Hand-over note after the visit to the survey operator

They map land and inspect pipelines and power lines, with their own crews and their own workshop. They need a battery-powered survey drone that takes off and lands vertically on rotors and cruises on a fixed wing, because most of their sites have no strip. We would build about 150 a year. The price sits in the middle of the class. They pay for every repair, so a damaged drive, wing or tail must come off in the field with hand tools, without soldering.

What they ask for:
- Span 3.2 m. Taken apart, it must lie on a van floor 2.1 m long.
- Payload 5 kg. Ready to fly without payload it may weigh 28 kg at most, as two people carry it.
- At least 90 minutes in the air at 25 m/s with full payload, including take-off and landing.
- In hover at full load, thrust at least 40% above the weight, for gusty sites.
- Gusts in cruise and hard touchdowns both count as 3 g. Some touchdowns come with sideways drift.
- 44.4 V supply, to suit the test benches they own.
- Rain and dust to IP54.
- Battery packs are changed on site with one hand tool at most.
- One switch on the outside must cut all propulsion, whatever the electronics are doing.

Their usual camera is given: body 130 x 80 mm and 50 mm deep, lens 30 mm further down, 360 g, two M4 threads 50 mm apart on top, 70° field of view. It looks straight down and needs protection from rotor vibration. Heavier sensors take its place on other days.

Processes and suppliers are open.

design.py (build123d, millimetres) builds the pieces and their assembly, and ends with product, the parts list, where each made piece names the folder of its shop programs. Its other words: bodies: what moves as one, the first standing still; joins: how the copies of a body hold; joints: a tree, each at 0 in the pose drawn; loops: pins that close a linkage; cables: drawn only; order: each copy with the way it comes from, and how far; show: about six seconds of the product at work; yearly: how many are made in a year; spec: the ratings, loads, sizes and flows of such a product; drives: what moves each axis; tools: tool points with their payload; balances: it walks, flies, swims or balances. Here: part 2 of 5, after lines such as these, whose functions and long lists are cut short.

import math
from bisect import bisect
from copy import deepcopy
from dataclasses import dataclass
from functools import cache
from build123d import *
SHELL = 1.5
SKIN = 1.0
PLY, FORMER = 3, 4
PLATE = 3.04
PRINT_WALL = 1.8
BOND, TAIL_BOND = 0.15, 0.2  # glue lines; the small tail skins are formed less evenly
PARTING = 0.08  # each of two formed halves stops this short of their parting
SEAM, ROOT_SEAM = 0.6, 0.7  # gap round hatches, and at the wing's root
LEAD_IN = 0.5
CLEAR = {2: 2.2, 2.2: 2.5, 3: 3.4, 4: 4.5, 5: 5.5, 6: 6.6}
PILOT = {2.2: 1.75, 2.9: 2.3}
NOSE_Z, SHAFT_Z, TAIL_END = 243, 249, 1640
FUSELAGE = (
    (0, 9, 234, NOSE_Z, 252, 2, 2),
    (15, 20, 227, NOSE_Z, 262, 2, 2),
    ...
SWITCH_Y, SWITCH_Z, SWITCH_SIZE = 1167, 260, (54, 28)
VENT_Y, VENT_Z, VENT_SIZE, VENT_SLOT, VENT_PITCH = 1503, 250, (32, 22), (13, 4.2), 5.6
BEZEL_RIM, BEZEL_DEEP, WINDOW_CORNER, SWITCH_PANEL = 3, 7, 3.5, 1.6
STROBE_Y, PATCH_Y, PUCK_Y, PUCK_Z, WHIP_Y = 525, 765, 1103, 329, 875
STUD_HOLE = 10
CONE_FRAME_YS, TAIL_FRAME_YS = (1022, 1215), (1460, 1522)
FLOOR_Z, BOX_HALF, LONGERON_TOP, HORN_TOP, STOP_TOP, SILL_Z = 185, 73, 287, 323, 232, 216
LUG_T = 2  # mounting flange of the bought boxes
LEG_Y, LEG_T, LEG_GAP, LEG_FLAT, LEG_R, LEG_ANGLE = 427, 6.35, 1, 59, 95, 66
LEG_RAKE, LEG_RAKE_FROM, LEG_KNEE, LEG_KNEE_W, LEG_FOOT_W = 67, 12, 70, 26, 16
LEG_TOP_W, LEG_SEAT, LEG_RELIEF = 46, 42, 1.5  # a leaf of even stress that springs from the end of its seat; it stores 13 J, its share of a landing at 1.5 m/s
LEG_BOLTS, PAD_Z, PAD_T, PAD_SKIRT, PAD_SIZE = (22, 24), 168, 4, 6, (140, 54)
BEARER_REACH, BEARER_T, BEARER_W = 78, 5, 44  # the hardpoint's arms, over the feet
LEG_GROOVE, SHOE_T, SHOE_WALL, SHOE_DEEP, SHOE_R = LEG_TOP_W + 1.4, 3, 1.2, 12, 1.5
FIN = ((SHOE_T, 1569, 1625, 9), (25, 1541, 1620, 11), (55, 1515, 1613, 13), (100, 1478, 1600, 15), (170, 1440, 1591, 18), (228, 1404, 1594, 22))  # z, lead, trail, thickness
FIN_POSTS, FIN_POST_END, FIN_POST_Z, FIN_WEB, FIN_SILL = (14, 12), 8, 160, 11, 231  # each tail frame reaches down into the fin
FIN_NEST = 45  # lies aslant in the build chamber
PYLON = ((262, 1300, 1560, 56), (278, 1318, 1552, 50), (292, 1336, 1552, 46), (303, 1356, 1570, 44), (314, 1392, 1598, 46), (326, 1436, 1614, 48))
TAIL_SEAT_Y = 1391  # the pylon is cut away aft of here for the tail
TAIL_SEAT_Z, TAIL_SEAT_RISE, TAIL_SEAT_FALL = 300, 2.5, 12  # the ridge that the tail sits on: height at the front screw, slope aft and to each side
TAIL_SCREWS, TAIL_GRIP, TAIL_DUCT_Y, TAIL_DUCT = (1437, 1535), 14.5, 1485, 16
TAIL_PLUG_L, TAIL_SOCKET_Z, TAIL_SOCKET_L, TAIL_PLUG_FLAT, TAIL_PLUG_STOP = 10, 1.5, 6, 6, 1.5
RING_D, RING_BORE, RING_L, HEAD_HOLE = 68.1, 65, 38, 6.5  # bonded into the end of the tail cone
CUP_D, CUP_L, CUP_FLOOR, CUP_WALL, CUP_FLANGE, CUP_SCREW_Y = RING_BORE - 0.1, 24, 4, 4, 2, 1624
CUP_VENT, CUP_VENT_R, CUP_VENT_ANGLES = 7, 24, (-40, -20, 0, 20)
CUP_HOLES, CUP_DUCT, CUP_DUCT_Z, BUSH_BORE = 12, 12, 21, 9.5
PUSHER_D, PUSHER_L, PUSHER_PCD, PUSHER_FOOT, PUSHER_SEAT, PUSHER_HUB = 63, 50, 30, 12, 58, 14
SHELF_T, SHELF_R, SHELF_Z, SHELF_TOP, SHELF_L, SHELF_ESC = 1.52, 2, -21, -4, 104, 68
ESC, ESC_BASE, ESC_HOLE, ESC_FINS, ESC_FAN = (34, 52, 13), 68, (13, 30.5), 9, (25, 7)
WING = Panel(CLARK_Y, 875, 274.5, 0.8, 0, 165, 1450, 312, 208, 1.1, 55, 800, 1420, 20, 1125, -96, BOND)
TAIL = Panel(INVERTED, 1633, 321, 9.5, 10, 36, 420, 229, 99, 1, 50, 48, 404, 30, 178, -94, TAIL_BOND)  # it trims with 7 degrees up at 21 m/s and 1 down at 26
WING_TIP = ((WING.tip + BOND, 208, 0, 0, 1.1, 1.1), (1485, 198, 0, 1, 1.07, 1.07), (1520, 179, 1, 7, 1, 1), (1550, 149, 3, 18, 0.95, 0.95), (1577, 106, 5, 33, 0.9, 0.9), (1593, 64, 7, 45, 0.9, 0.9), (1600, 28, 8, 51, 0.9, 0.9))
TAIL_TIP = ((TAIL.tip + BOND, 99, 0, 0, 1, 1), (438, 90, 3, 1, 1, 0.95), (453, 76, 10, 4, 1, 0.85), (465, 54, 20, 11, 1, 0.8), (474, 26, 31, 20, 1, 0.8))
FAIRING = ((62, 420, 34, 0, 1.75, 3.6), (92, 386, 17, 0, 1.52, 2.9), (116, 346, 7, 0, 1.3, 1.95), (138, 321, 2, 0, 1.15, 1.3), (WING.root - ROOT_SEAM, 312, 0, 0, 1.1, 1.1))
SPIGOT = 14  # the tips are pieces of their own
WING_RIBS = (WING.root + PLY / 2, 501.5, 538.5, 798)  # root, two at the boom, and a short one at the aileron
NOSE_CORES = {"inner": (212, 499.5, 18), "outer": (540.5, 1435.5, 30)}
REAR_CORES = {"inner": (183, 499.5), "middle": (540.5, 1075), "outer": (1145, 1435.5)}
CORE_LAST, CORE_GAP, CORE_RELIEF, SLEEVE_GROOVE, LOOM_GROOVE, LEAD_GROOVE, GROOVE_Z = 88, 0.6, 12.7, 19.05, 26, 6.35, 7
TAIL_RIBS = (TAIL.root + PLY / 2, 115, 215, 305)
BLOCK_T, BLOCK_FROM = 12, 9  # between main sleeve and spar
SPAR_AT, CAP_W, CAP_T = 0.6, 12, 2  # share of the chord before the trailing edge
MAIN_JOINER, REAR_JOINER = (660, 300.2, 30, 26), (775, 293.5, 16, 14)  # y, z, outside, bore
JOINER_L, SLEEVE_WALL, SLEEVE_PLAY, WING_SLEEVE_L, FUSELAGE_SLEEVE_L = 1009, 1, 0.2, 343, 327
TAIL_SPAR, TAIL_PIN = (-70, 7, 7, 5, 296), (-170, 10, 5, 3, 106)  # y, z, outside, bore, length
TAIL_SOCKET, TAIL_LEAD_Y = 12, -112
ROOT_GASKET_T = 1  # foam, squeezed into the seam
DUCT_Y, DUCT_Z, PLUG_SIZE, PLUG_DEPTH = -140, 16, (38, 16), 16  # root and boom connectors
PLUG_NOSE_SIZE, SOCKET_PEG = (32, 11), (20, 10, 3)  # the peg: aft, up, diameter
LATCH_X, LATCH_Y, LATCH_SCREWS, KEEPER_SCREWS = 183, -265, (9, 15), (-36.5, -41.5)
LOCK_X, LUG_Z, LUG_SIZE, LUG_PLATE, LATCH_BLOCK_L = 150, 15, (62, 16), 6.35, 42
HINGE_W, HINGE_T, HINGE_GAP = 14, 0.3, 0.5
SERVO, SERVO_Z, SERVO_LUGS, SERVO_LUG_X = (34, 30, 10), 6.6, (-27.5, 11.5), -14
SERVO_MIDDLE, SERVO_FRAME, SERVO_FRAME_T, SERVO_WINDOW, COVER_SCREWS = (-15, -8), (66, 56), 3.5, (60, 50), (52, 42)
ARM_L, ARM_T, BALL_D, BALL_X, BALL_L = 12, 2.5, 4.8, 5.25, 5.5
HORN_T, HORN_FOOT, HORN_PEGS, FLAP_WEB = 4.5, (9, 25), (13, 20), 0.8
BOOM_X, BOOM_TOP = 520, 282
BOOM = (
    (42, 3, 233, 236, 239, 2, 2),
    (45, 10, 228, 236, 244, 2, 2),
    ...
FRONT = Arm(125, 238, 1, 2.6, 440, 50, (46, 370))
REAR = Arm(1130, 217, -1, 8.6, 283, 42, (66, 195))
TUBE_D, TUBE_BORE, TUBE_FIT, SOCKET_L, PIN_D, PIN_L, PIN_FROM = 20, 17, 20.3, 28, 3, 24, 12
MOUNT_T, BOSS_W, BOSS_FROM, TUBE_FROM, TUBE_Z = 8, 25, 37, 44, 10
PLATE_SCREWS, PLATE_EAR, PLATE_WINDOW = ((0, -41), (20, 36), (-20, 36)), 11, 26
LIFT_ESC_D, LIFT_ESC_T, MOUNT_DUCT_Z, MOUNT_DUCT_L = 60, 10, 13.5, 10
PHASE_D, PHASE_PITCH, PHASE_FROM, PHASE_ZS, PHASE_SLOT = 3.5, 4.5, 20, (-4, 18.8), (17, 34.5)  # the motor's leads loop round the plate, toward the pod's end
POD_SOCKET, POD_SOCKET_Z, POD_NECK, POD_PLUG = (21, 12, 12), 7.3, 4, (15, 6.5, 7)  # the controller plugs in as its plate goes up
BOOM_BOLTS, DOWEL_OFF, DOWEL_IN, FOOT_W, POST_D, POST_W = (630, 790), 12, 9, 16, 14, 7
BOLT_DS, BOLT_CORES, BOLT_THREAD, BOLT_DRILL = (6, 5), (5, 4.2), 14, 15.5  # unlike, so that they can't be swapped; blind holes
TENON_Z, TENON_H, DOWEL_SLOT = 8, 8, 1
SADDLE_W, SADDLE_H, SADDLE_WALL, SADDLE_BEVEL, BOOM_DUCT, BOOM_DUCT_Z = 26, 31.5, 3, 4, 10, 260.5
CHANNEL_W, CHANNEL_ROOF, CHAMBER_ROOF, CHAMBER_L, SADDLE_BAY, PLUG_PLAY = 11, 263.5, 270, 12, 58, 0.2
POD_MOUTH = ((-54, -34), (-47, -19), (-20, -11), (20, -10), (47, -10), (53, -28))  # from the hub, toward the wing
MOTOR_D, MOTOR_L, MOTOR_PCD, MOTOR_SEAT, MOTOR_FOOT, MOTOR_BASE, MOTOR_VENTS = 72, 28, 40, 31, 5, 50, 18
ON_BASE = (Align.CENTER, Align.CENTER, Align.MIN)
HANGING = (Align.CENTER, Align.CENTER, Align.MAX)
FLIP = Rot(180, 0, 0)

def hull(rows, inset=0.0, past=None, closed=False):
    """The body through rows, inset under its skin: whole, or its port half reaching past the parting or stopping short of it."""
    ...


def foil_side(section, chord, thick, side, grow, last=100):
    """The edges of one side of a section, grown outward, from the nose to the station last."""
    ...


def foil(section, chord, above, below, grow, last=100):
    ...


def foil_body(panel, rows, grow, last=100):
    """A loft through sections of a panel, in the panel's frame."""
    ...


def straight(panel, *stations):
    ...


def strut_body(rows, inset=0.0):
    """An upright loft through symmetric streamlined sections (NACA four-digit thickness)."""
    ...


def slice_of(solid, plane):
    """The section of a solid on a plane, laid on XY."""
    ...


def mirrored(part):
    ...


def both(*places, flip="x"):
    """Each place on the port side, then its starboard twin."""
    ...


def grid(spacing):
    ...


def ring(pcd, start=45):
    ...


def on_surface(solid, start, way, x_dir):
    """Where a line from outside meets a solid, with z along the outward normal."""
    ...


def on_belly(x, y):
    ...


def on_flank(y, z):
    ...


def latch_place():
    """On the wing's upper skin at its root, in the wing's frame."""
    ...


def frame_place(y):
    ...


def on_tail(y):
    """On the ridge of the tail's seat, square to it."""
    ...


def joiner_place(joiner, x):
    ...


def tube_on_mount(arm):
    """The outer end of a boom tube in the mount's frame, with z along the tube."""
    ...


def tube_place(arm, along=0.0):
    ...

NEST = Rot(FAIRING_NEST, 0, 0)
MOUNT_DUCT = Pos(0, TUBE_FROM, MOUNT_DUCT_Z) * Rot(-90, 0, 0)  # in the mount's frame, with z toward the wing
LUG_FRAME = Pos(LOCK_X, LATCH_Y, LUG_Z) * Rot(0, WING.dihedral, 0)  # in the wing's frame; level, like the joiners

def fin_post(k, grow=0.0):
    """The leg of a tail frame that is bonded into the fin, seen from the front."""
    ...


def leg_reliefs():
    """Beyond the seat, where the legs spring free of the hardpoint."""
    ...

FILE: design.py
def make_leg_hardpoint():
    """The legs lie in its groove, against z = 0 as far as their seat goes; its two arms reach forward over the feet and bear on the longerons."""
    high, half, side, reliefs = FLOOR_Z - PLY - BOND - PAD_Z, BOX_HALF + PLY, PAD_SIZE[1] / 2, leg_reliefs()
    with BuildPart() as block:
        with BuildSketch(Plane.XY.offset(-PAD_SKIRT)):
            RectangleRounded(*PAD_SIZE, 4)
        extrude(amount=PAD_SKIRT + high - BEARER_T)
        Box(PAD_SIZE[0], LEG_GROOVE, PAD_SKIRT, align=HANGING, mode=Mode.SUBTRACT)
        extrude(reliefs, amount=LEG_RELIEF, mode=Mode.SUBTRACT)
        with BuildSketch(Plane.XY.offset(high)):
            with Locations((0, side)):
                RectangleRounded(2 * half, BEARER_REACH + side, 4, align=(Align.CENTER, Align.MAX))
            with Locations((0, -side)):
                RectangleRounded(2 * (half - BEARER_W), 2 * BEARER_REACH, 10, align=(Align.CENTER, Align.MAX), mode=Mode.SUBTRACT)
        extrude(amount=-BEARER_T)
        with BuildSketch(Plane.XY.offset(high)):
            with Locations(*both(Pos(LEG_SEAT, 0))):
                RectangleRounded(44, LEG_BOLTS[1], 6)
        extrude(amount=PAD_T - high, mode=Mode.SUBTRACT)
        with Locations(*grid(LEG_BOLTS)):
            Hole(2.5)
    return block.part


def leg_lengths():
    """Lengths of the bend and of the straight below it, along the middle of the strip."""
    angle, radius = math.radians(LEG_ANGLE), LEG_R + LEG_T / 2
    knee_z = PAD_Z - LEG_T / 2 - radius * (1 - math.cos(angle))
    return radius * angle, (knee_z - LEG_T / 2 * math.cos(angle)) / math.sin(angle) - SHOE_T


def leg_edges(along):
    """Front and rear edge of the leg, so far past the flat."""
    length = sum(leg_lengths())
    middle = -LEG_RAKE * max(along - LEG_RAKE_FROM, 0) / (length - LEG_RAKE_FROM)
    end, end_w = (LEG_SEAT - LEG_FLAT, LEG_TOP_W) if along < LEG_KNEE else (length, LEG_FOOT_W)
    width = LEG_KNEE_W + (end_w - LEG_KNEE_W) * (along - LEG_KNEE) / (end - LEG_KNEE)
    return middle - width / 2, middle + width / 2


def leg_place(along):
    """In the middle of the strip, so far past the flat, with x running down the leg."""
    bend, radius = leg_lengths()[0], LEG_R + LEG_T / 2
    return Pos(LEG_FLAT, 0, -LEG_T / 2 - radius) * Rot(0, math.degrees(min(along, bend) / radius), 0) * Pos(max(along - bend, 0), 0, radius)


def make_port_leg():
    bend, shin = leg_lengths()

    def section(along):
        front, rear = leg_edges(along)
        return leg_place(along) * Face(Wire.make_polygon([(0, front, -LEG_T / 2), (0, rear, -LEG_T / 2), (0, rear, LEG_T / 2), (0, front, LEG_T / 2)]))

    with BuildPart() as leg:
        with BuildSketch():
            flank = [(LEG_GAP, LEG_TOP_W / 2), (LEG_SEAT, LEG_TOP_W / 2), (LEG_FLAT, leg_edges(0)[1])]
            Polygon(*[(x, -y) for x, y in flank], *flank[::-1], align=None)
        extrude(amount=-LEG_T)
        for first, last, count in ((0, LEG_RAKE_FROM, 2), (LEG_RAKE_FROM, LEG_KNEE, 4), (LEG_KNEE, bend, 4), (bend, bend + shin, 1)):
            loft([section(first + (last - first) * k / count) for k in range(count + 1)])
        with Locations(*grid(LEG_BOLTS)[::2]):
            Cylinder(CLEAR[5] / 2, 3 * LEG_T, mode=Mode.SUBTRACT)
    return leg.part


def make_starboard_leg():
    return mirrored(make_port_leg())


def make_leg_shoe():
    """A rounded nylon cap over the leg's end, on which the foot slides as the leg springs. The origin is in the middle of the sole, with z down the leg."""
    length, wall, angle = sum(leg_lengths()), SHOE_WALL + BOND, math.radians(LEG_ANGLE)
    sole = SHOE_T / 2 + SHOE_R - (SHOE_R + (wall - SHOE_R) * math.cos(angle)) / math.sin(angle)  # the rounded heel meets the floor

    def section(z, grow):
        front, rear = leg_edges(length + SHOE_T / 2 + z)
        return Pos(0, LEG_RAKE + (front + rear) / 2, z) * Rectangle(LEG_T + 2 * grow, rear - front + 2 * grow).face()

    outside, inside = ([section(z, grow) for z in ends] for ends, grow in (((-SHOE_DEEP, sole), wall), ((-SHOE_DEEP - 1, -SHOE_T / 2), BOND)))
    with BuildPart() as shoe:
        loft(outside)
        fillet(shoe.edges() - shoe.faces().sort_by(Axis.Z)[0].edges(), SHOE_R)
        loft(inside, mode=Mode.SUBTRACT)
    return shoe.part


def make_ventral_fin():
    """Its root is closed and bonded to the belly; the posts of the two tail frames are bonded into its webs."""
    root, frames = FIN[-1], [frame_place(y) for y in TAIL_FRAME_YS]
    sockets = [frame * fin_post(k, BOND) for k, frame in enumerate(frames)]
    with BuildPart() as hollow:
        add(strut_body([*FIN[1:-1], (root[0] + 1, *root[1:])], PRINT_WALL))
        add(hull(FUSELAGE, -BOND - PRINT_WALL), mode=Mode.SUBTRACT)
        with Locations(*[(0, frame.position.Y, FIN_POST_Z) for frame in frames]):
            Box(40, FIN_WEB, 100, align=ON_BASE, mode=Mode.SUBTRACT)
        with Locations(*[on_belly(0, y + 24).position for y in TAIL_FRAME_YS]):
            Cylinder(3.5, 12)  # lets the powder out
    with BuildPart() as fin:
        add(strut_body(FIN))
        add(hollow.part, mode=Mode.SUBTRACT)
        add(hull(FUSELAGE, -BOND / 2), mode=Mode.SUBTRACT)
        for socket in sockets:
            extrude(socket, amount=PLATE / 2 + BOND, both=True, mode=Mode.SUBTRACT)
    with BuildPart() as nested:
        add(Rot(-FIN_NEST, 0, 0) * fin.part)
    return nested.part


def make_fin_shoe():
    _, lead, trail, thickness = FIN[0]
    with BuildPart() as shoe:
        with BuildSketch():
            SlotOverall(trail - lead, thickness, rotation=90)
        extrude(amount=SHOE_T / 2, both=True)
    return shoe.part


def tail_plug_outline(play=0.0):
    """Round, with a flat that clocks it."""
    with BuildSketch() as outline:
        Circle(TAIL_DUCT / 2 - play)
        with Locations((0, TAIL_PLUG_FLAT - play)):
            Rectangle(TAIL_DUCT, TAIL_DUCT, align=(Align.CENTER, Align.MIN), mode=Mode.SUBTRACT)
    return outline.sketch


def under_tail_seat():
    """All that lies under the ridge that the tail sits on."""
    wide = 60
    fall = wide * math.tan(math.radians(TAIL_SEAT_FALL))
    with BuildPart() as ridge:
        with BuildSketch(Plane(on_tail(TAIL_DUCT_Y) * Plane.XZ.location)):
            Polygon((0, 0), (-wide, -fall), (-wide, -wide), (wide, -wide), (wide, -fall), align=None)
        extrude(amount=200, both=True)
    return ridge.part


def make_tail_pylon():
    seats, duct, ridge = [on_tail(y) for y in TAIL_SCREWS], on_tail(TAIL_DUCT_Y), under_tail_seat()
    with BuildPart() as tail:
        add(TAIL.frame * foil_body(TAIL, straight(TAIL, -8, TAIL.root), SKIN + TAIL.bond))
        with Locations(TAIL.frame * TAIL.chord_plane * Pos(-8, TAIL_SEAT_Y - TAIL.trail_y, -2)):
            Box(60, 300, 60, align=Align.MIN)
        add(ridge, mode=Mode.SUBTRACT)
    with BuildPart() as pylon:
        add(strut_body(PYLON))
        split(bisect_by=Plane.YZ)
        add(tail.part, mode=Mode.SUBTRACT)
        add(hull(FUSELAGE, -BOND), mode=Mode.SUBTRACT)
        mirror(about=Plane.YZ)
        with Locations(*seats):
            Cylinder(2.5, 15, mode=Mode.SUBTRACT)
        extrude(duct * tail_plug_outline(), amount=TAIL_PLUG_L, both=True, mode=Mode.SUBTRACT)
        with Locations(duct):
            Cylinder(TAIL_PLUG_FLAT - 0.5, 60, mode=Mode.SUBTRACT)
    return pylon.part


def bezel_face(y, z):
    """The flat face of a fitting in the port side of the tail cone."""
    return Plane.YZ.offset(round(on_flank(y - 15, z).position.X + 1.5, 1)).location * Pos(y, z)


def bezel(y, z, size):
    face = bezel_face(y, z)
    long, high = size
    with BuildPart() as fitting:
        with BuildSketch():
            RectangleRounded(long, high, WINDOW_CORNER + 1.5)
        extrude(amount=-BEZEL_DEEP - 1)
        add(face.inverse() * hull(FUSELAGE, -BOND), mode=Mode.SUBTRACT)
        with BuildSketch():
            RectangleRounded(long - 2 * (BEZEL_RIM + BOND), high - 2 * (BEZEL_RIM + BOND), WINDOW_CORNER)
        extrude(amount=-BEZEL_DEEP)
    return fitting.part


def make_switch_bezel():
    blank = bezel(SWITCH_Y, SWITCH_Z, SWITCH_SIZE)
    with BuildPart() as fitting:
        add(blank)
        Box(12.9, 19.2, 20, mode=Mode.SUBTRACT)  # panel hole of a 21 x 15 rocker switch
        with Locations((0, 0, -SWITCH_PANEL)):
            Box(16, 20.1, 10, align=HANGING, mode=Mode.SUBTRACT)
        with BuildSketch():
            with Locations((-16, 0), (16, 0)):
                SlotOverall(16, 6, rotation=90)
        extrude(amount=-3, mode=Mode.SUBTRACT)
    return fitting.part


def make_cooling_inlet():
    blank = bezel(VENT_Y, VENT_Z, VENT_SIZE)
    with BuildPart() as fitting:
        add(blank)
        with BuildSketch():
            with GridLocations(VENT_PITCH, 0, 4, 1):
                SlotOverall(*VENT_SLOT, rotation=90)
        extrude(amount=-10, mode=Mode.SUBTRACT)
    return fitting.part


def make_inlet_gauze():  # an open, water-repellent mesh
    with BuildPart() as gauze:
        with BuildSketch():
            RectangleRounded(VENT_SIZE[0] - 2 * BEZEL_RIM - 1, VENT_SIZE[1] - 2 * BEZEL_RIM - 1, WINDOW_CORNER)
        extrude(amount=HINGE_T / 2, both=True)
    return gauze.part


def make_antenna_stalk():
    with BuildPart() as stalk:
        Cone(14, 21, 20, align=HANGING)
        add(Pos(0, -PUCK_Y, -PUCK_Z) * hull(FUSELAGE, -BOND), mode=Mode.SUBTRACT)
        Cylinder(STUD_HOLE / 2, 50, mode=Mode.SUBTRACT)
    return stalk.part


def cup_holes():
    """Place and size of the holes through the firewall's floor; the cooling air leaves into the motor's bell."""
    vents = [Pos(side * CUP_VENT_R * math.cos(math.radians(turn)), CUP_VENT_R * math.sin(math.radians(turn))) for turn in CUP_VENT_ANGLES for side in (1, -1)]
    return [(hole, CLEAR[4]) for hole in ring(PUSHER_PCD)] + [(Pos(0, -CUP_DUCT_Z), CUP_DUCT)] + [(vent, CUP_VENT) for vent in vents]


def radial_holes(d):
    return [Pos(0, 0, CUP_SCREW_Y - TAIL_END) * place * Rot(0, 90, 0) for place in ring(d)]


def make_tail_ring():
    """It takes the firewall's thrust on its end and its screws' heads on its wall, and passes both to the shell through the bond."""
    r, bore, front = RING_D / 2, RING_BORE / 2, -CUP_FLANGE - RING_L
    with BuildPart() as sleeve:
        with BuildSketch(Plane.XZ):
            Polygon((bore, -CUP_FLANGE), (bore, front), (r - LEAD_IN, front), (r, front + LEAD_IN), (r, -CUP_FLANGE), align=None)
        revolve(axis=Axis.Z)
        with Locations(*radial_holes(RING_D)):
            Cylinder(CLEAR[3] / 2, 8, mode=Mode.SUBTRACT)
    return sleeve.part


def make_outlet_gauze():  # the inlets' mesh
    with BuildPart() as gauze:
        with BuildSketch():
            Circle(CUP_VENT_R + CUP_VENT / 2 + 2)
            Circle(CUP_VENT_R - CUP_VENT / 2 - 0.7, mode=Mode.SUBTRACT)
            with Locations((0, -CUP_DUCT_Z)):
                Circle(CUP_DUCT / 2 + 0.5, mode=Mode.SUBTRACT)
        extrude(amount=HINGE_T / 2, both=True)
    return gauze.part


def make_firewall():
    r = CUP_D / 2
    with BuildPart() as cup:
        with BuildSketch(Plane.XZ):
            Polygon((CUP_HOLES / 2, 0), (CUP_HOLES / 2, -CUP_FLOOR), (r - CUP_WALL, -CUP_FLOOR), (r - CUP_WALL, -CUP_L), (r - 1, -CUP_L), (r, 1 - CUP_L), (r, -CUP_FLANGE),
                    (RING_D / 2, -CUP_FLANGE), (RING_D / 2, 0), align=None)
        revolve(axis=Axis.Z)
        for hole, d in cup_holes():
            with Locations(hole):
                Cylinder(d / 2, 2 * CUP_FLOOR, mode=Mode.SUBTRACT)
        with Locations(*radial_holes(CUP_D)):
            Cylinder(1.5, 3 * CUP_WALL, mode=Mode.SUBTRACT)
    return cup.part


def esc_holes():
    return [Pos(side * ESC_HOLE[0], side * ESC_HOLE[1]) for side in (1, -1)]


def make_controller_shelf():
    """It lies against the firewall under the two lower motor screws; the origin is on the shaft, at the firewall's inner face."""
    screw, top = PUSHER_PCD / 2 / math.sqrt(2), SHELF_TOP
    with BuildPart() as shelf:
        with BuildSketch(Plane.YZ) as side:
            Polygon((0, top), (-SHELF_T, top), (-SHELF_T, SHELF_Z + SHELF_T), (-SHELF_L, SHELF_Z + SHELF_T), (-SHELF_L, SHELF_Z), (0, SHELF_Z), align=None)
            fillet(side.vertices().sort_by_distance((0, SHELF_Z))[0], SHELF_R + SHELF_T)
            fillet(side.vertices().sort_by_distance((-SHELF_T, SHELF_Z + SHELF_T))[0], SHELF_R)
        extrude(amount=ESC[0] / 2 + 1, both=True)
        with Locations(*[Pos(side * screw, 0, -screw) * Rot(90, 0, 0) for side in (1, -1)]):
            Cylinder(CLEAR[4] / 2, 10, mode=Mode.SUBTRACT)
        with Locations(*[Pos(0, -SHELF_ESC, SHELF_Z) * hole for hole in esc_holes()]):
            Cylinder(CLEAR[3] / 2, 10, mode=Mode.SUBTRACT)
    return shelf.part


# ================================================================ wing and tail panels
def flap_heights(panel):
    """Height of a control surface at its hinge, and the radius of the seal that turns under the upper skin."""
    roofs = [panel.roof(x, -panel.flap) for x in (panel.flap_from, panel.flap_to)]
    return round(sum(roofs) / 2 + SKIN, 1), round(min(roofs) - 0.5, 1)


def rear_web_y(panel):
    return -panel.flap - flap_heights(panel)[1] - PLY / 2


def boom_foot(y):
    """Middle of a hardpoint's foot in the wing's frame, and the way from its bolt to its dowel."""
    toward = 1 if y == BOOM_BOLTS[0] else -1
    return y - WING.trail_y + toward * DOWEL_OFF / 2, toward


def skin_windows(panel, side):
    """What is routed out of a skin, seen square to the chord plane."""
    def seen(x, y, z):
        spot = (panel.chord_plane.inverse() * Pos(x, y, z)).position
        return spot.X, spot.Y

    high = flap_heights(panel)[0]
    edge = seen(0, -panel.flap - high * math.sin(math.radians(panel.travel)), high)[1] if side > 0 else seen(0, -panel.flap - HINGE_GAP, 0)[1]
    with BuildSketch() as windows:
        with Locations(((panel.flap_from + panel.flap_to) / 2, edge)):
            RectangleRounded(panel.flap_to - panel.flap_from, 2 * panel.flap, 1.7, align=(Align.CENTER, Align.MIN))
        if side < 0:
            with Locations(seen(panel.servo_x + SERVO_MIDDLE[0], panel.servo_y + SERVO_MIDDLE[1], 0)):
                RectangleRounded(*SERVO_WINDOW, 4)
        if panel == WING and side < 0:
            with Locations(*[seen(BOOM_X, boom_foot(y)[0], 0) for y in BOOM_BOLTS]):
                SlotOverall(FOOT_W + DOWEL_OFF + 0.6, FOOT_W + 0.6, rotation=90)
            with Locations(seen(BOOM_X, DUCT_Y, 0)):
                RectangleRounded(PLUG_SIZE[1], PLUG_SIZE[0], 3.5)
        if panel == WING and side > 0:
            with Locations(*[seen(BOOM_X, y - panel.trail_y, panel.roof(BOOM_X, y - panel.trail_y) + SKIN / 2) for y in BOOM_BOLTS]):
                Circle(POST_D / 2 + 0.4)
    return windows.sketch


def skin_bores(panel, side):
    if panel == WING and side > 0:
        return [(panel.chord_plane.inverse() * latch_place() * Pos(x, 0), CLEAR[2.2]) for x in LATCH_SCREWS]
    return []


def skin(panel, side):
    """The upper (1) or lower (-1) skin of a port panel, built on its chord plane."""
    sections, windows, bores = [], skin_windows(panel, side), skin_bores(panel, side)
    for x in (panel.root, panel.tip):
        outer, inner = (foil_side(panel.section, panel.chord(x), panel.thick, side, grow) for grow in (SKIN, 0))
        ends = Edge.make_line(outer[-1] @ 1, inner[-1] @ 1), Edge.make_line(inner[0] @ 0, outer[0] @ 0)
        sections.append(Plane.YZ.offset(x) * Face(Wire([*outer, ends[0], *inner[::-1], ends[1]])))
    with BuildPart() as sheet:
        loft(sections, ruled=True)
        split(bisect_by=Plane.XY.offset(side * PARTING), keep=Keep.TOP if side > 0 else Keep.BOTTOM)
        extrude(windows, amount=60, both=True, mode=Mode.SUBTRACT)
        for place, d in bores:
            with Locations(place):
                Cylinder(d / 2, 8, mode=Mode.SUBTRACT)
    return sheet.part


def make_port_upper_wing_skin():
    return skin(WING, 1)


def make_port_lower_wing_skin():
    return skin(WING, -1)


def make_starboard_upper_wing_skin():
    return mirrored(skin(WING, 1))


def make_starboard_lower_wing_skin():
    return mirrored(skin(WING, -1))


def make_port_upper_tail_skin():
    return skin(TAIL, 1)


def make_port_lower_tail_skin():
    return skin(TAIL, -1)


def make_starboard_upper_tail_skin():
    return mirrored(skin(TAIL, 1))


def make_starboard_lower_tail_skin():
    return mirrored(skin(TAIL, -1))


def rib_outline(panel, x):
    """The inside of the skins at a rib's outer face."""
    section = Plane.YZ.location.inverse() * panel.chord_plane * Plane.YZ.location * Face(foil(panel.section, panel.chord(x + PLY / 2), panel.thick, panel.thick, -panel.bond, 90))
    with BuildSketch() as outline:
        add(section)
        if panel.flap_from < x < panel.flap_to:
            with Locations((rear_web_y(panel) - PLY / 2 - BOND, 0)):
                Rectangle(200, 200, align=(Align.MIN, Align.CENTER), mode=Mode.SUBTRACT)
    return outline.sketch


SPAR_FROM, SPAR_TO = WING.root + PLY + BOND, WING.tip - SPIGOT - BOND
SPAR_SWEEP = math.degrees(math.atan(SPAR_AT * (WING.root_chord - WING.tip_chord) / (WING.tip - WING.root)))
SPAR_L = round(SPAR_TO - SPAR_FROM - 0.5)
SPAR_FOOT = SKIN + BOND + CAP_T + 0.1
CAP_ROLL = 3.6


def spar_y(x):
    return -SPAR_AT * WING.chord(x)


def spar_top(x):
    """Height of the upper cap's underside."""
    return WING.roof(x, spar_y(x)) - BOND - CAP_T


def spar_place():
    return Pos(SPAR_FROM + 0.35, spar_y(SPAR_FROM + 0.35), 0) * Rot(0, 0, SPAR_SWEEP)


def cap_places():
    fall = math.degrees(math.atan((spar_top(SPAR_FROM) - spar_top(SPAR_TO)) / (SPAR_TO - SPAR_FROM) * math.cos(math.radians(SPAR_SWEEP))))
    return spar_place() * Pos(0, 0, SKIN + BOND), spar_place() * Pos(0, 0, spar_top(SPAR_FROM)) * Rot(0, fall, 0) * Rot(-CAP_ROLL, 0, 0)


def joiner_in_wing(joiner, x):
    """Where a level joiner crosses a rib of the raised wing."""
    slope = math.radians(WING.dihedral)
    return joiner[0] - WING.trail_y, (joiner[1] - WING.under_z - x * math.sin(slope)) / math.cos(slope)


def wing_rib(k):
    x = WING_RIBS[k]
    outline, y, top = rib_outline(WING, x), spar_y(x), spar_top(x)
    with BuildPart() as rib:
        with BuildSketch():
            add(outline)
            if x < BOOM_X:
                for joiner in (MAIN_JOINER, REAR_JOINER):
                    with Locations(joiner_in_wing(joiner, x)):
                        Circle(joiner[2] / 2 + SLEEVE_WALL + BOND, mode=Mode.SUBTRACT)
            if k == 0:
                with Locations((DUCT_Y, DUCT_Z)):
                    RectangleRounded(*PLUG_SIZE, 3, mode=Mode.SUBTRACT)
                with Locations((LATCH_Y, (LUG_FRAME * Pos(x - LOCK_X, 0)).position.Z)):
                    Rectangle(LUG_SIZE[1] + 2 * BOND, LUG_PLATE + 2 * BOND, mode=Mode.SUBTRACT)
            else:
                with Locations((y, 0)):
                    RectangleRounded(PLY + 0.4, top + SPAR_FOOT + 1.6, 1, mode=Mode.SUBTRACT)
                    Rectangle(CAP_W + 0.6, 2 * SPAR_FOOT, mode=Mode.SUBTRACT)
                with Locations((y, top - BOND)):
                    Polygon((-CAP_W / 2 - 0.4, 0.4), (CAP_W / 2 + 0.4, -0.4), (CAP_W / 2 + 0.6, 8), (-CAP_W / 2 - 0.4, 8), align=None, mode=Mode.SUBTRACT)
                with Locations((DUCT_Y, DUCT_Z)):
                    RectangleRounded(28, 18, 6, mode=Mode.SUBTRACT)
                with Locations((DUCT_Y + SOCKET_PEG[0], SOCKET_PEG[1])):
                    Circle(SOCKET_PEG[2] / 2 + 0.1, mode=Mode.SUBTRACT)
                with Locations(*[(bolt - WING.trail_y, TENON_Z + TENON_H / 2) for bolt in BOOM_BOLTS]):
                    Rectangle(POST_W + 2 * BOND, TENON_H + 2 * BOND, mode=Mode.SUBTRACT)
        extrude(amount=PLATE / 2, both=True)
    return rib.part


def make_root_rib():
    return wing_rib(0)


def make_inner_boom_rib():
    return wing_rib(1)


def make_outer_boom_rib():
    return wing_rib(2)


def make_aileron_rib():
    """It closes the end of the aileron's cut-out."""
    outline = rib_outline(WING, WING_RIBS[3])
    with BuildPart() as rib:
        with BuildSketch():
            add(outline)
            with Locations((core_step_y() + BOND, 0)):
                Rectangle(400, 200, align=(Align.MAX, Align.CENTER), mode=Mode.SUBTRACT)
        extrude(amount=PLY / 2, both=True)
    return rib.part


def core_step_y():
    """Where the cores end in front of the aileron's web."""
    return rear_web_y(WING) - PLY / 2 - BOND


def nose_core_frame(bay):
    """In the wing's frame: on the core's flat back, with z toward the leading edge and y up."""
    first, last, share = NOSE_CORES[bay]
    start, end = (Vector(x, -(1 - share / 100) * WING.chord(x), 0) for x in (first, last))
    return Plane(start, end - start, (end - start).cross(Vector(0, 0, 1))).location


def nose_core(bay):
    """It carries both skins ahead of the spar, and their seam is lapped on it."""
    first, last, _ = NOSE_CORES[bay]
    frame = nose_core_frame(bay)
    with BuildPart() as core:
        add(frame.inverse() * foil_body(WING, straight(WING, first - 10, last + 10), -BOND, 90))
        with Locations((0.5, 0, 0)):
            Box(last - first - 7, 100, 150, align=(Align.MIN, Align.CENTER, Align.MIN), mode=Mode.INTERSECT)
    return core.part


def rear_core_plan(bay):
    first, last = REAR_CORES[bay]
    front, back = (lambda x: (x, spar_y(x) + CAP_W / 2 + CORE_GAP)), (lambda x: (x, (CORE_LAST / 100 - 1) * WING.chord(x)))
    step = WING_RIBS[3] - PLY / 2 - BOND
    if last < step:
        return [front(first), front(last), back(last), back(first)]
    behind = [(first, core_step_y())] if first > step else [(step, core_step_y()), back(step), back(first)]
    return [front(first), front(last), (last, core_step_y()), *behind]


def servo_lead_way():
    """From the boom's ribs to the aileron servo, in plan."""
    return [(REAR_CORES["middle"][0] - 10, DUCT_Y - 1), (REAR_CORES["middle"][1] + 10, WING.servo_y + SERVO_MIDDLE[1])]


def rear_core(bay):
    """It carries both skins behind the spar; sleeve and leads lie in grooves in its top."""
    first, last = REAR_CORES[bay]
    with BuildPart() as core:
        with BuildSketch():
            Polygon(*rear_core_plan(bay), align=None)
        extrude(amount=50)
        add(foil_body(WING, straight(WING, first - 10, last + 10), -BOND, 90), mode=Mode.INTERSECT)
        if bay == "inner":
            with BuildSketch(Plane(WING.frame.inverse() * Pos(first - 10, *REAR_JOINER[:2]) * Plane.YZ.location)):
                with Locations((0, 20)):
                    SlotCenterToCenter(40, SLEEVE_GROOVE, rotation=90)
            extrude(amount=last - first + 20, mode=Mode.SUBTRACT)
            with Locations(((first + last) / 2, DUCT_Y, GROOVE_Z)):
                Box(last - first + 20, LOOM_GROOVE, 50, align=ON_BASE, mode=Mode.SUBTRACT)
        if bay == "middle":
            start, end = (Vector(*point) for point in servo_lead_way())
            with BuildSketch(Plane.XY.offset(GROOVE_Z)):
                SlotCenterPoint((start + end) / 2, end, LEAD_GROOVE)
            extrude(amount=50, mode=Mode.SUBTRACT)
            with Locations(rear_core_plan(bay)[3]):
                Cylinder(CORE_RELIEF / 2, 100, mode=Mode.SUBTRACT)  # clears the corner for the aileron rib
    return core.part


def make_port_inner_nose_core():
    return nose_core("inner")


def make_starboard_inner_nose_core():
    return mirrored(nose_core("inner"))


def make_port_outer_nose_core():
    return nose_core("outer")


def make_starboard_outer_nose_core():
    return mirrored(nose_core("outer"))


def make_port_inner_rear_core():
    return rear_core("inner")


def make_starboard_inner_rear_core():
    return mirrored(rear_core("inner"))


def make_port_middle_rear_core():
    return rear_core("middle")


def make_starboard_middle_rear_core():
    return mirrored(rear_core("middle"))


def make_port_outer_rear_core():
    return rear_core("outer")


def make_starboard_outer_rear_core():
    return mirrored(rear_core("outer"))

def make_root_gasket():
    """It is stuck to the root rib, and seals round joiners, connector and tongue."""
    x = WING_RIBS[0]
    outline = rib_outline(WING, x)
    with BuildPart() as gasket:
        with BuildSketch():
            add(outline)
            for joiner in (MAIN_JOINER, REAR_JOINER):
                with Locations(joiner_in_wing(joiner, x)):
                    Circle(joiner[2] / 2 + 0.5, mode=Mode.SUBTRACT)
            with Locations((DUCT_Y, DUCT_Z)):
                RectangleRounded(*PLUG_SIZE, 3, mode=Mode.SUBTRACT)
            with Locations((LATCH_Y, LUG_Z)):
                RectangleRounded(LUG_SIZE[1] + 2, LUG_PLATE + 2, 1, mode=Mode.SUBTRACT)
        extrude(amount=ROOT_GASKET_T / 2, both=True)
    return gasket.part


BLOCK_XS = (WING_RIBS[0] + (PLY + BLOCK_T) / 2 + BOND, WING_RIBS[1] - (PLY + BLOCK_T) / 2 - BOND)
BOOM_BAY = WING_RIBS[2] - WING_RIBS[1] - PLY - 2 * BOND  # between the boom ribs


def sleeve_block(x):
    """It passes the lift from the spar's web to the main sleeve, beside a rib."""
    (y, z), web = joiner_in_wing(MAIN_JOINER, x), spar_y(x - BLOCK_T / 2) - PLY / 2 - 0.05
    low, high = SPAR_FOOT + 0.2, spar_top(x + BLOCK_T / 2) - 0.5
    with BuildPart() as block:
        with BuildSketch():
            with Locations((y + BLOCK_FROM, low)):
                Rectangle(web - y - BLOCK_FROM, high - low, align=Align.MIN)
            with Locations((y, z)):
                Circle(MAIN_JOINER[2] / 2 + SLEEVE_WALL + BOND, mode=Mode.SUBTRACT)
        extrude(amount=BLOCK_T / 2, both=True)
    return block.part


def make_root_sleeve_block():
    return sleeve_block(BLOCK_XS[0])


def make_outer_sleeve_block():
    return sleeve_block(BLOCK_XS[1])


def sleeve_plug(joiner):
    """It closes the outer end of a wing sleeve and stops the joiner."""
    with BuildPart() as plug:
        Cylinder((joiner[2] + SLEEVE_PLAY) / 2 - BOND, PLY)
    return plug.part


def make_main_sleeve_plug():
    return sleeve_plug(MAIN_JOINER)


def make_rear_sleeve_plug():
    return sleeve_plug(REAR_JOINER)


def make_spar_web():
    start, stretch = spar_place().position.X, 1 / math.cos(math.radians(SPAR_SWEEP))
    with BuildPart() as web:
        with BuildSketch():
            Polygon((0, SPAR_FOOT), (SPAR_L, SPAR_FOOT), (SPAR_L, spar_top(start + SPAR_L / stretch) - BOND), (0, spar_top(start) - BOND), align=None)
            with Locations(*[((x - start) * stretch, (spar_top(x) + SPAR_FOOT) / 2 - BOND) for x in WING_RIBS[1:3]]):
                Rectangle(PLY + 0.4, 40, align=(Align.CENTER, Align.MIN), mode=Mode.SUBTRACT)
        extrude(amount=PLY / 2, both=True)
    return web.part


def rear_web(panel):
    y, foot = rear_web_y(panel) + PLY / 2, SKIN + panel.bond
    with BuildPart() as web:
        with BuildSketch():
            Polygon((panel.flap_from, foot), (panel.flap_to, foot), *[(x, panel.roof(x, y) - panel.bond) for x in (panel.flap_to, (panel.flap_from + panel.flap_to) / 2, panel.flap_from)], align=None)
        extrude(amount=PLY / 2, both=True)
    return web.part


def make_wing_rear_web():
    return rear_web(WING)


def make_tail_rear_web():
    return rear_web(TAIL)


def tail_rib(k):
    x = TAIL_RIBS[k]
    outline = rib_outline(TAIL, x)
    with BuildPart() as rib:
        with BuildSketch():
            add(outline)
            for y, z, d, _, length in (TAIL_SPAR, TAIL_PIN):
                if x < TAIL_SOCKET + length:
                    with Locations((y, z)):
                        Circle(d / 2 + BOND, mode=Mode.SUBTRACT)
            if x < TAIL.servo_x:
                with Locations((TAIL_LEAD_Y, 8.5)):
                    SlotOverall(36, 8, mode=Mode.SUBTRACT)
        extrude(amount=PLY / 2, both=True)
    return rib.part


def make_tail_root_rib():
    return tail_rib(0)


def make_inner_tail_rib():
    return tail_rib(1)


def make_middle_tail_rib():
    return tail_rib(2)


def make_outer_tail_rib():
    return tail_rib(3)


def make_port_wing_tip():
    with BuildPart() as tip:
        add(foil_body(WING, WING_TIP, SKIN))
        add(foil_body(WING, straight(WING, WING.tip - SPIGOT, WING.tip + 1), -BOND, 90))
        add(foil_body(WING, [(WING.tip + 3, *WING_TIP[0][1:]), *WING_TIP[1:5]], SKIN - PRINT_WALL, 80), mode=Mode.SUBTRACT)
        add(foil_body(WING, straight(WING, WING.tip - SPIGOT - 1, WING.tip + 5), -BOND - 1.5, 70), mode=Mode.SUBTRACT)
    return tip.part


def make_starboard_wing_tip():
    return mirrored(make_port_wing_tip())


def make_port_tail_tip():
    with BuildPart() as tip:
        add(foil_body(TAIL, TAIL_TIP, SKIN))
        add(foil_body(TAIL, straight(TAIL, TAIL.tip - SPIGOT, TAIL.tip + 1), -TAIL.bond, 80))
    return tip.part


def make_starboard_tail_tip():
    return mirrored(make_port_tail_tip())


@cache
def lock_seat():
    """The spot face under the root fairing that the locking screw bears on."""
    under = on_surface(foil_body(WING, FAIRING, SKIN), (LOCK_X, LATCH_Y, -100), (0, 0, 1), (1, 0, 0)).position.Z
    return LUG_FRAME * Pos(0, 0, round(under + 1 - LUG_Z, 1))


def root_fairing():
    """The port one, in the wing's frame."""
    own, face = WING.frame.inverse(), WING.root - ROOT_SEAM
    with BuildPart() as hollow:
        add(foil_body(WING, [(FAIRING[0][0] - 1, *FAIRING[0][1:]), *FAIRING[1:-1], (face - 3, *FAIRING[-1][1:])], SKIN - PRINT_WALL, 90))
        for joiner in (MAIN_JOINER, REAR_JOINER):
            with Locations(own * joiner_place(joiner, face)):
                Cylinder(joiner[2] / 2 + SLEEVE_WALL + 1.8, 40, mode=Mode.SUBTRACT)
        with Locations((face, LATCH_Y, 0)):
            Box(66, LUG_SIZE[1] + 6, 120, mode=Mode.SUBTRACT)
        with Locations((face, DUCT_Y, DUCT_Z)):
            Box(2 * PLUG_DEPTH, PLUG_SIZE[0] + 4, PLUG_SIZE[1] + 4, mode=Mode.SUBTRACT)
    with BuildPart() as fairing:
        add(foil_body(WING, FAIRING, SKIN))
        add(hollow.part, mode=Mode.SUBTRACT)
        add(own * hull(FUSELAGE, -BOND), mode=Mode.SUBTRACT)
        for joiner in (MAIN_JOINER, REAR_JOINER):
            with Locations(own * joiner_place(joiner, face)):
                Cylinder(joiner[2] / 2 + SLEEVE_WALL + BOND, 50, mode=Mode.SUBTRACT)
        with BuildSketch(Plane.YZ.offset(face)):
            with Locations((DUCT_Y, DUCT_Z)):
                RectangleRounded(*PLUG_SIZE, 3)
        extrude(amount=-PLUG_DEPTH - 2, mode=Mode.SUBTRACT)
        with Locations(LUG_FRAME * Pos(-9, 0, -LUG_PLATE / 2)):
            Box(40, LUG_SIZE[1] + 0.8, LUG_PLATE + 0.4, align=(Align.MIN, Align.CENTER, Align.MIN), mode=Mode.SUBTRACT)
        with Locations(lock_seat()):
            Cylinder(5.5, 10, align=HANGING, mode=Mode.SUBTRACT)
            Cylinder(CLEAR[5] / 2, 22, align=ON_BASE, mode=Mode.SUBTRACT)
        with Locations(latch_place() * Pos(-30, 0)):
            Box(34, 15, 10, align=ON_BASE, mode=Mode.SUBTRACT)
        with Locations(*[latch_place() * Pos(x, 0) for x in KEEPER_SCREWS]):
            Cylinder(PILOT[2.2] / 2, 15, mode=Mode.SUBTRACT)
    return fairing.part


def make_port_root_fairing():
    part = root_fairing()
    with BuildPart() as nested:
        add(NEST * part)
    return nested.part


def make_starboard_root_fairing():
    return mirrored(make_port_root_fairing())


def make_port_latch_block():
    start = WING.root + PLY + BOND
    with BuildPart() as block:
        with Locations((start, LATCH_Y, 0)):
            Box(LATCH_BLOCK_L, LUG_SIZE[1] + 6, 100, align=(Align.MIN, Align.CENTER, Align.CENTER))
        add(foil_body(WING, straight(WING, WING.root, start + LATCH_BLOCK_L + 5), -BOND, 90), mode=Mode.INTERSECT)
        with Locations(LUG_FRAME):
            Box(2 * (LUG_SIZE[0] - 8 + BOND), LUG_SIZE[1] + 2 * BOND, LUG_PLATE + 2 * BOND, mode=Mode.SUBTRACT)
        with Locations(*[latch_place() * Pos(x, 0) for x in LATCH_SCREWS]):
            Cylinder(PILOT[2.2] / 2, 15, mode=Mode.SUBTRACT)
    return block.part


def make_starboard_latch_block():
    return mirrored(make_port_latch_block())


def make_root_lug():
    """The tongue of a wing; the locking screw goes into its M5 thread, at the origin."""
    with BuildPart() as lug:
        with BuildSketch():
            with Locations((LUG_SIZE[0] / 2 - 8, 0)):
                RectangleRounded(*LUG_SIZE, 4)
            Circle(2.5, mode=Mode.SUBTRACT)
            with Locations((36, 0)):
                SlotOverall(22, 6.5, mode=Mode.SUBTRACT)
        extrude(amount=LUG_PLATE / 2, both=True)
    return lug.part


def make_tail_centre():
    face, ridge = TAIL.root - BOND, under_tail_seat()
    with BuildPart() as hollow:
        add(TAIL.frame * foil_body(TAIL, straight(TAIL, -9, face - 2.5), SKIN - PRINT_WALL, 80))
        add(Pos(0, 0, PRINT_WALL) * ridge, mode=Mode.SUBTRACT)
        for y, z, d, _, _ in (TAIL_SPAR, TAIL_PIN):
            with Locations(TAIL.frame * Pos(0, y, z)):
                Box(100, d + 4, 60, mode=Mode.SUBTRACT)
        with Locations(*[on_tail(y) for y in TAIL_SCREWS]):
            Cylinder(6.5, 80, mode=Mode.SUBTRACT)
        with Locations(on_tail(TAIL_DUCT_Y)):
            Cylinder(TAIL_DUCT / 2 + 2, 2 * (TAIL_SOCKET_Z + TAIL_SOCKET_L + TAIL_PLUG_STOP), mode=Mode.SUBTRACT)
    with BuildPart() as centre:
        add(TAIL.frame * foil_body(TAIL, straight(TAIL, -8, face), SKIN))
        add(ridge, mode=Mode.SUBTRACT)
        add(hollow.part, mode=Mode.SUBTRACT)
        for y, z, d, _, _ in (TAIL_SPAR, TAIL_PIN):
            with Locations(TAIL.frame * Pos(TAIL_SOCKET - BOND, y, z) * Rot(0, 90, 0)):
                Cylinder(d / 2 + BOND, face, align=ON_BASE, mode=Mode.SUBTRACT)
        with Locations(TAIL.frame * Pos(face, TAIL_LEAD_Y, 8.5) * Rot(0, 90, 0), TAIL.frame * Pos(face, TAIL_PIN[0] - 25, 16) * Rot(0, 90, 0), TAIL.frame * Pos(face, TAIL_SPAR[0] + 13, 6) * Rot(0, 90, 0)):
            Cylinder(3, 8, mode=Mode.SUBTRACT)
        split(bisect_by=Plane.YZ)
        mirror(about=Plane.YZ)
        for y in TAIL_SCREWS:
            with Locations(on_tail(y) * Pos(0, 0, TAIL_GRIP)):
                Cylinder(CLEAR[4] / 2, 80, mode=Mode.SUBTRACT)
                Cylinder(4.5, 10, align=ON_BASE, mode=Mode.SUBTRACT)
        extrude(on_tail(TAIL_DUCT_Y) * tail_plug_outline(), amount=TAIL_SOCKET_Z + TAIL_SOCKET_L, both=True, mode=Mode.SUBTRACT)
        with Locations(on_tail(TAIL_DUCT_Y)):
            Cylinder(TAIL_PLUG_FLAT - 0.5, 2 * (TAIL_SOCKET_Z + TAIL_SOCKET_L + TAIL_PLUG_STOP) + 1, mode=Mode.SUBTRACT)
    return centre.part


# ================================================================ control surfaces
def flap_section(panel):
    """Outline and hollows of a control surface, with the hinge at the origin."""
    (high, seal), c, x = flap_heights(panel), panel.flap, (panel.flap_from + panel.flap_to) / 2
    middle, edge, sweep = round(panel.roof(x, -c / 2) + SKIN, 1), 2 * SKIN, panel.travel + 9
    arc = [(-seal * math.sin(math.radians(sweep * k / 3)), seal * math.cos(math.radians(sweep * k / 3))) for k in range(4)]
    outline = [(HINGE_GAP, 0), (c, 0), (c, edge), (c / 2, middle), (HINGE_GAP, high), *arc, (HINGE_GAP, edge)]
    # a web over each end of the horn's foot
    front, rear, hollows = HINGE_GAP + 0.7, c - 6, []
    roof = [(front, high - SKIN - 0.2), (c / 2, middle - SKIN), (rear, SKIN + (middle - edge) * 12 / c)]

    def under(y):
        (y0, z0), (y1, z1) = roof[:2] if y < c / 2 else roof[1:]
        return y, z0 + (z1 - z0) * (y - y0) / (y1 - y0)

    walls = [front, *[y + side * FLAP_WEB / 2 for y in HORN_FOOT for side in (-1, 1)], rear]
    for first, last in zip(walls[::2], walls[1::2]):
        hollows.append([(first, SKIN), (last, SKIN), under(last), *[roof[1]] * (first < c / 2 < last), under(first)])
    in_seal = [(-0.3, seal - SKIN), (arc[-1][0] + 1.7, arc[-1][1] - 0.6), (-0.3, edge + 3)]
    return outline, hollows + [in_seal]


def flap_length(panel):
    return panel.flap_to - panel.flap_from - 4


def control_surface(panel):
    outline, hollows = flap_section(panel)
    with BuildPart() as flap:
        with BuildSketch(Plane.YZ):
            Polygon(*outline, align=None)
            for hollow in hollows:
                Polygon(*hollow, align=None, mode=Mode.SUBTRACT)
        extrude(amount=flap_length(panel) / 2, both=True)
        with Locations(*horn_holes(panel)):
            Cylinder(1.5, 2 * SKIN + 1, mode=Mode.SUBTRACT)
    return flap.part


def horn_x(panel):
    return panel.servo_x + ARM_T - HORN_T / 2


def horn_holes(panel):
    return [(horn_x(panel) - (panel.flap_from + panel.flap_to) / 2, y, 0) for y in HORN_PEGS]


def make_port_aileron():
    return control_surface(WING)


def make_starboard_aileron():
    return mirrored(control_surface(WING))


def make_port_ruddervator():
    return control_surface(TAIL)


def make_starboard_ruddervator():
    return mirrored(control_surface(TAIL))


def hinge_strip(panel):  # aramid cloth
    with BuildPart() as strip:
        Box(flap_length(panel), HINGE_W, HINGE_T)
    return strip.part


def make_aileron_hinge():
    return hinge_strip(WING)


def make_ruddervator_hinge():
    return hinge_strip(TAIL)


def make_port_control_horn():
    """The origin is on the hinge line; the nut of the ball's screw lies in its inboard face."""
    foot, heel = HORN_FOOT
    with BuildPart() as horn:
        with BuildSketch(Plane.YZ):
            Polygon((-2, 2.5 - ARM_L), (1.5, -2.8 - ARM_L), (heel - 1, -1.5), (foot, -1.5), align=None)
            with Locations((0, -ARM_L)):
                Circle(3.9)
                Circle(CLEAR[2] / 2, mode=Mode.SUBTRACT)
        extrude(amount=HORN_T / 2, both=True)
        with BuildSketch(Plane.YZ.offset(-HORN_T / 2)):
            with Locations((0, -ARM_L)):
                RegularPolygon(NUTS[2][0] / 2 + 0.05, 6, major_radius=False, rotation=30)
        extrude(amount=NUTS[2][1], mode=Mode.SUBTRACT)
        with Locations((0, foot, -BOND)):
            Box(14, heel - foot, 1.6, align=(Align.CENTER, Align.MIN, Align.MAX))
        with Locations(*[(0, y, -BOND) for y in HORN_PEGS]):
            Cylinder(1.35, 1.6, align=ON_BASE)
    return horn.part


def make_starboard_control_horn():
    return mirrored(make_port_control_horn())


def cover_screw_places():
    return [Pos(*SERVO_MIDDLE) * hole for hole in grid(COVER_SCREWS)]


def lug_screw_places():
    return [Pos(SERVO_LUG_X, y, SERVO_Z - LUG_T / 2) for y in SERVO_LUGS]


def make_port_servo_frame():
    base = SKIN + BOND
    with BuildPart() as frame:
        with BuildSketch(Plane.XY.offset(base)):
            with Locations(SERVO_MIDDLE):
                RectangleRounded(*SERVO_FRAME, 5)
                RectangleRounded(SERVO_WINDOW[0] - 5, SERVO_WINDOW[1] - 5, 2, mode=Mode.SUBTRACT)
        extrude(amount=SERVO_FRAME_T)
        with Locations(*[place * Pos(0, 0, base) for place in cover_screw_places()]):
            Cylinder(2.8, 6.5, align=ON_BASE)
            Cylinder(PILOT[2.2] / 2, 20, mode=Mode.SUBTRACT)
        for y, outward in zip(SERVO_LUGS, (-1, 1)):
            with Locations((SERVO_LUG_X, y + outward * 5.5, base + 1)):
                Box(8, 3, 7, align=ON_BASE)
            with Locations((SERVO_LUG_X, y + outward * 2, SERVO_Z + LUG_T / 2)):
                Box(8, 10, 5, align=ON_BASE)
        with Locations(*lug_screw_places()):
            Cylinder(PILOT[2.2] / 2, 20, align=ON_BASE, mode=Mode.SUBTRACT)
    return frame.part


def make_starboard_servo_frame():
    return mirrored(make_port_servo_frame())


def make_port_servo_cover():
    """Flush in the skin, with a hood over the servo arm that is open aft."""
    inner, outer, deep = -1.5, ARM_T + BALL_L + 2.8, SERVO_Z - ARM_L - 4.5
    with BuildPart() as cover:
        with BuildSketch():
            with Locations(SERVO_MIDDLE):
                RectangleRounded(SERVO_WINDOW[0] - SEAM, SERVO_WINDOW[1] - SEAM, 3.8)
        extrude(amount=SKIN + BOND)
        with BuildSketch(Plane.YZ.offset(inner - 1)):
            Polygon((-23, 0), (-9, deep - 1), (9, deep - 1), (9, 0), align=None)
        extrude(amount=outer - inner + 2)
        with BuildSketch(Plane.YZ.offset(inner)):
            Polygon((-18, 2), (-18, -2.5), (-8.6, deep), (10, deep), (10, 2), align=None)
        extrude(amount=outer - inner, mode=Mode.SUBTRACT)
        with Locations((BALL_X, 15, 0)):
            Box(4, 12, 4, mode=Mode.SUBTRACT)
        with Locations(*cover_screw_places()):
            Cylinder(CLEAR[2.2] / 2, 6, mode=Mode.SUBTRACT)
    return cover.part


def make_starboard_servo_cover():
    return mirrored(make_port_servo_cover())


# ================================================================ booms
def boom_windows():
    """What is routed out of a boom shell, in side view: the seat of the wing and the mouths of the pods."""
    place = Pos(WING.trail_y, BOOM_TOP) * Plane.YZ.location.inverse() * WING.chord_plane * Plane.YZ.location
    nose, flat = (place * edge for edge in foil_side(WING.section, WING.chord(BOOM_X - SADDLE_W / 2 - 2), WING.thick, -1, SKIN + 0.4))
    up, mouths = Vector(0, 60), []
    for arm in (FRONT, REAR):
        with BuildSketch() as mouth:
            Polygon(*[(arm.hub_y + arm.inward * y, arm.base_z + z) for y, z in POD_MOUTH[:: -arm.inward]], align=None)
            fillet(mouth.vertices().sort_by(Axis.Y)[2:], 12)
        mouths.append(mouth.sketch)
    with BuildSketch() as windows:
        with BuildLine():
            add(nose)
            Polyline(nose @ 1, flat @ 1, flat @ 1 + up, nose @ 0 + up, nose @ 0)
        make_face()
        add(mouths)
    return windows.sketch


def make_left_boom_shell():
    windows = boom_windows()
    with BuildPart() as shell:
        add(hull(BOOM, 0, -PARTING))
        extrude(Plane.YZ * windows, amount=60, both=True, mode=Mode.SUBTRACT)
        add(hull(BOOM, SHELL, 2, True), mode=Mode.SUBTRACT)
    return shell.part


def make_right_boom_shell():
    return mirrored(make_left_boom_shell())


def boom_former(arm, k):
    """A ring that carries the shell on the tube, cut to the narrower of its two faces."""
    faces = [slice_of(hull(BOOM, SHELL + BOND, None, True), Plane(tube_place(arm, arm.formers[k] + side * PLY / 2))) for side in (1, -1)]
    with BuildPart() as former:
        with BuildSketch():
            add(min(faces, key=lambda face: face.area))
            Circle(TUBE_D / 2 + BOND, mode=Mode.SUBTRACT)
        extrude(amount=PLY / 2, both=True)
    return former.part


def make_front_pod_former():
    return boom_former(FRONT, 0)


def make_front_neck_former():
    return boom_former(FRONT, 1)


def make_rear_pod_former():
    return boom_former(REAR, 0)


def make_rear_neck_former():
    return boom_former(REAR, 1)


def drilled_socket(place, deep):
    """A tube's seat with the drill's point under it and the hole for its cross pin; the tube ends at place and leaves along z."""
    point = TUBE_FIT / 2 / math.tan(math.radians(59))
    with BuildPart() as bore:
        with BuildSketch(Plane.XZ):
            Polygon((0, -0.5 - point), (TUBE_FIT / 2, -0.5), (TUBE_FIT / 2, deep + 8), (0, deep + 8), align=None)
        revolve(axis=Axis.Z)
        with Locations(Pos(0, 0, PIN_FROM) * Rot(0, 90, 0)):
            Cylinder(PIN_D / 2 - 0.01, 2 * SADDLE_W)
    return place * bore.part


def saddle_ends():
    return [round(tube_place(arm, arm.tube_l - arm.in_saddle).position.Y) for arm in (FRONT, REAR)]


def saddle_pocket():
    return BOOM_BOLTS[0] + DOWEL_OFF + 8, BOOM_BOLTS[1] - DOWEL_OFF - 8


def saddle_recesses():
    """From above: a lightening pocket, the way for the leads, and the plug's seat, each as middle, width, length and corner."""
    first, last = saddle_pocket()
    return [(first + SADDLE_BAY / 2, SADDLE_W - 2 * SADDLE_WALL, SADDLE_BAY, 5), ((first + last) / 2, CHANNEL_W, last - first, 3.5),
            (WING.trail_y + DUCT_Y, PLUG_SIZE[1] - 0.3 + PLUG_PLAY, PLUG_SIZE[0] - 0.3 + PLUG_PLAY, 3.5)]


def saddle_channels():
    """From below: the leads' way from each tube, clear under bolt and dowel, as first and last y and roof."""
    channels = []
    for arm, wall in zip((FRONT, REAR), saddle_pocket()):
        end = round(tube_place(arm, arm.tube_l).position.Y) - 2 * arm.inward
        channels += [(*sorted((end, wall + 12 * arm.inward)), CHANNEL_ROOF), (*sorted((end, end + CHAMBER_L * arm.inward)), CHAMBER_ROOF)]
    return channels


def dowel_ys():
    return [y + boom_foot(y)[1] * DOWEL_OFF for y in BOOM_BOLTS]


def make_boom_saddle():
    """Its top is at z = 0; it takes both tubes with their cross pins, the two bolts, two dowels and the plug."""
    front, rear = saddle_ends()
    sockets = [drilled_socket(Pos(0, 0, -BOOM_TOP) * tube_place(arm, arm.tube_l) * FLIP, arm.in_saddle) for arm in (FRONT, REAR)]
    with BuildPart() as saddle:
        with Locations((0, (front + rear) / 2)):
            Box(SADDLE_W, rear - front, SADDLE_H, align=HANGING)
        chamfer(saddle.edges().filter_by(Axis.Y).group_by(Axis.Z)[0], SADDLE_BEVEL)
        with BuildSketch():
            for y, *size in saddle_recesses():
                with Locations((0, y)):
                    RectangleRounded(*size)
        extrude(amount=SADDLE_WALL + 1 - SADDLE_H, mode=Mode.SUBTRACT)
        for first, last, roof in saddle_channels():
            with BuildSketch(Plane.XY.offset(roof - BOOM_TOP)):
                with Locations((0, (first + last) / 2)):
                    RectangleRounded(CHANNEL_W, last - first, 3.5)
            extrude(amount=-SADDLE_H, mode=Mode.SUBTRACT)
        add(sockets, mode=Mode.SUBTRACT)
        for y, d, core in zip(BOOM_BOLTS, BOLT_DS, BOLT_CORES):
            with Locations((0, y)):
                CounterSinkHole(d / 2, d / 2 + LEAD_IN, BOLT_THREAD, 90)
                Hole(core / 2, BOLT_DRILL)
        with Locations(*[(0, y) for y in dowel_ys()]):
            CounterSinkHole(2.99, 3 + LEAD_IN, DOWEL_IN, 90)
            Hole(2.9, DOWEL_IN + 0.6)
    return saddle.part


def boss_heights(arm):
    """Underside and top of the boss that takes the tube."""
    return TUBE_Z - BOSS_W / 2, round(TUBE_Z + BOSS_W / 2 + SOCKET_L * math.tan(math.radians(arm.slope)))


def mount_flank():
    """One side of the ring's outline, from the pod's end to the tube."""
    (_, nose), (ear_x, ear_y), ear = *PLATE_SCREWS[:2], PLATE_EAR / 2
    return [(4, nose - ear), (ear_x + ear, -15), (ear_x + ear, ear_y + 6), (BOSS_W / 2, ear_y + 11), (BOSS_W / 2, TUBE_FROM + SOCKET_L)]


def mount_ring():
    """In plan: round the controller, with an ear for each plate screw, a way for the motor's leads and a seat for the socket."""
    flank, end = mount_flank(), TUBE_FROM + SOCKET_L
    with BuildSketch() as frame:
        Polygon(*flank, *[(-x, y) for x, y in flank[::-1]], align=None)
        Circle(MOTOR_D / 2)
        fillet(frame.vertices().filter_by(lambda corner: 1 < abs(corner.Y) < end - 1), 7)
        Circle(LIFT_ESC_D / 2 + 0.5, mode=Mode.SUBTRACT)
        RectangleRounded(POD_SOCKET[0], BOSS_FROM, 5, align=(Align.CENTER, Align.MIN), mode=Mode.SUBTRACT)
        RectangleRounded(*PHASE_SLOT, 5, align=(Align.CENTER, Align.MAX), mode=Mode.SUBTRACT)
    return frame.sketch


def motor_mount(arm):
    """The motor plate is screwed under its ring from below, outside the bell. The motor's base is at z = 0."""
    (low, high), socket, frame = boss_heights(arm), drilled_socket(tube_on_mount(arm), SOCKET_L), mount_ring()
    with BuildPart() as mount:
        extrude(Pos(0, 0, PLATE) * frame, amount=MOUNT_T)
        with Locations((0, BOSS_FROM, low)):
            Box(BOSS_W, TUBE_FROM + SOCKET_L - BOSS_FROM, high - low, align=(Align.CENTER, Align.MIN, Align.MIN))
        chamfer(mount.edges().filter_by(Axis.Y).group_by(Axis.Z)[-1], SADDLE_BEVEL)
        add(socket, mode=Mode.SUBTRACT)
        with Locations(MOUNT_DUCT * Pos(0, 0, 2)):
            Cylinder(BOOM_DUCT / 2, MOUNT_DUCT_L + 2, align=HANGING, mode=Mode.SUBTRACT)
        with Locations(*PLATE_SCREWS):
            Hole(2)
    return mount.part


def make_motor_plate():
    """Motor and controller are screwed to it on the bench, by four M4 on a 40 circle; it leads the controller's heat to the mount and the bell's draught.
    The motor's plug goes through the window, and its leads lie in the slot."""
    nose = mount_flank()[:2]
    with BuildPart() as plate:
        with BuildSketch() as outline:
            Polygon(*nose, *[(-x, y) for x, y in nose[::-1]], align=None)
            fillet(outline.vertices().group_by(Axis.Y)[0], 7)
            Circle(LIFT_ESC_D / 2)
            for ear in PLATE_SCREWS[1:]:
                SlotCenterPoint(Vector(*ear) / 2, ear, PLATE_EAR)
            Circle(PLATE_WINDOW / 2, mode=Mode.SUBTRACT)
            RectangleRounded(*PHASE_SLOT, 5, align=(Align.CENTER, Align.MAX), mode=Mode.SUBTRACT)
            with Locations(*PLATE_SCREWS, *ring(MOTOR_PCD)):
                Circle(CLEAR[4] / 2, mode=Mode.SUBTRACT)
        extrude(amount=PLATE / 2, both=True)
    return plate.part


def make_front_motor_mount():
    return motor_mount(FRONT)


def make_rear_motor_mount():
    return motor_mount(REAR)


def hardpoint_heights(y):
    """Underside and top of the cross that is bonded between the boom ribs, and the top of the post."""
    y, toward = y - WING.trail_y, boom_foot(y)[1]
    roofs = [WING.roof(BOOM_X + 17, y + toward * step) for step in (-FOOT_W / 2, DOWEL_OFF + FOOT_W / 2)]
    return 3, math.floor(min(roofs) - 0.3), math.ceil(WING.roof(BOOM_X, y + toward * POST_D / 2) + SKIN)
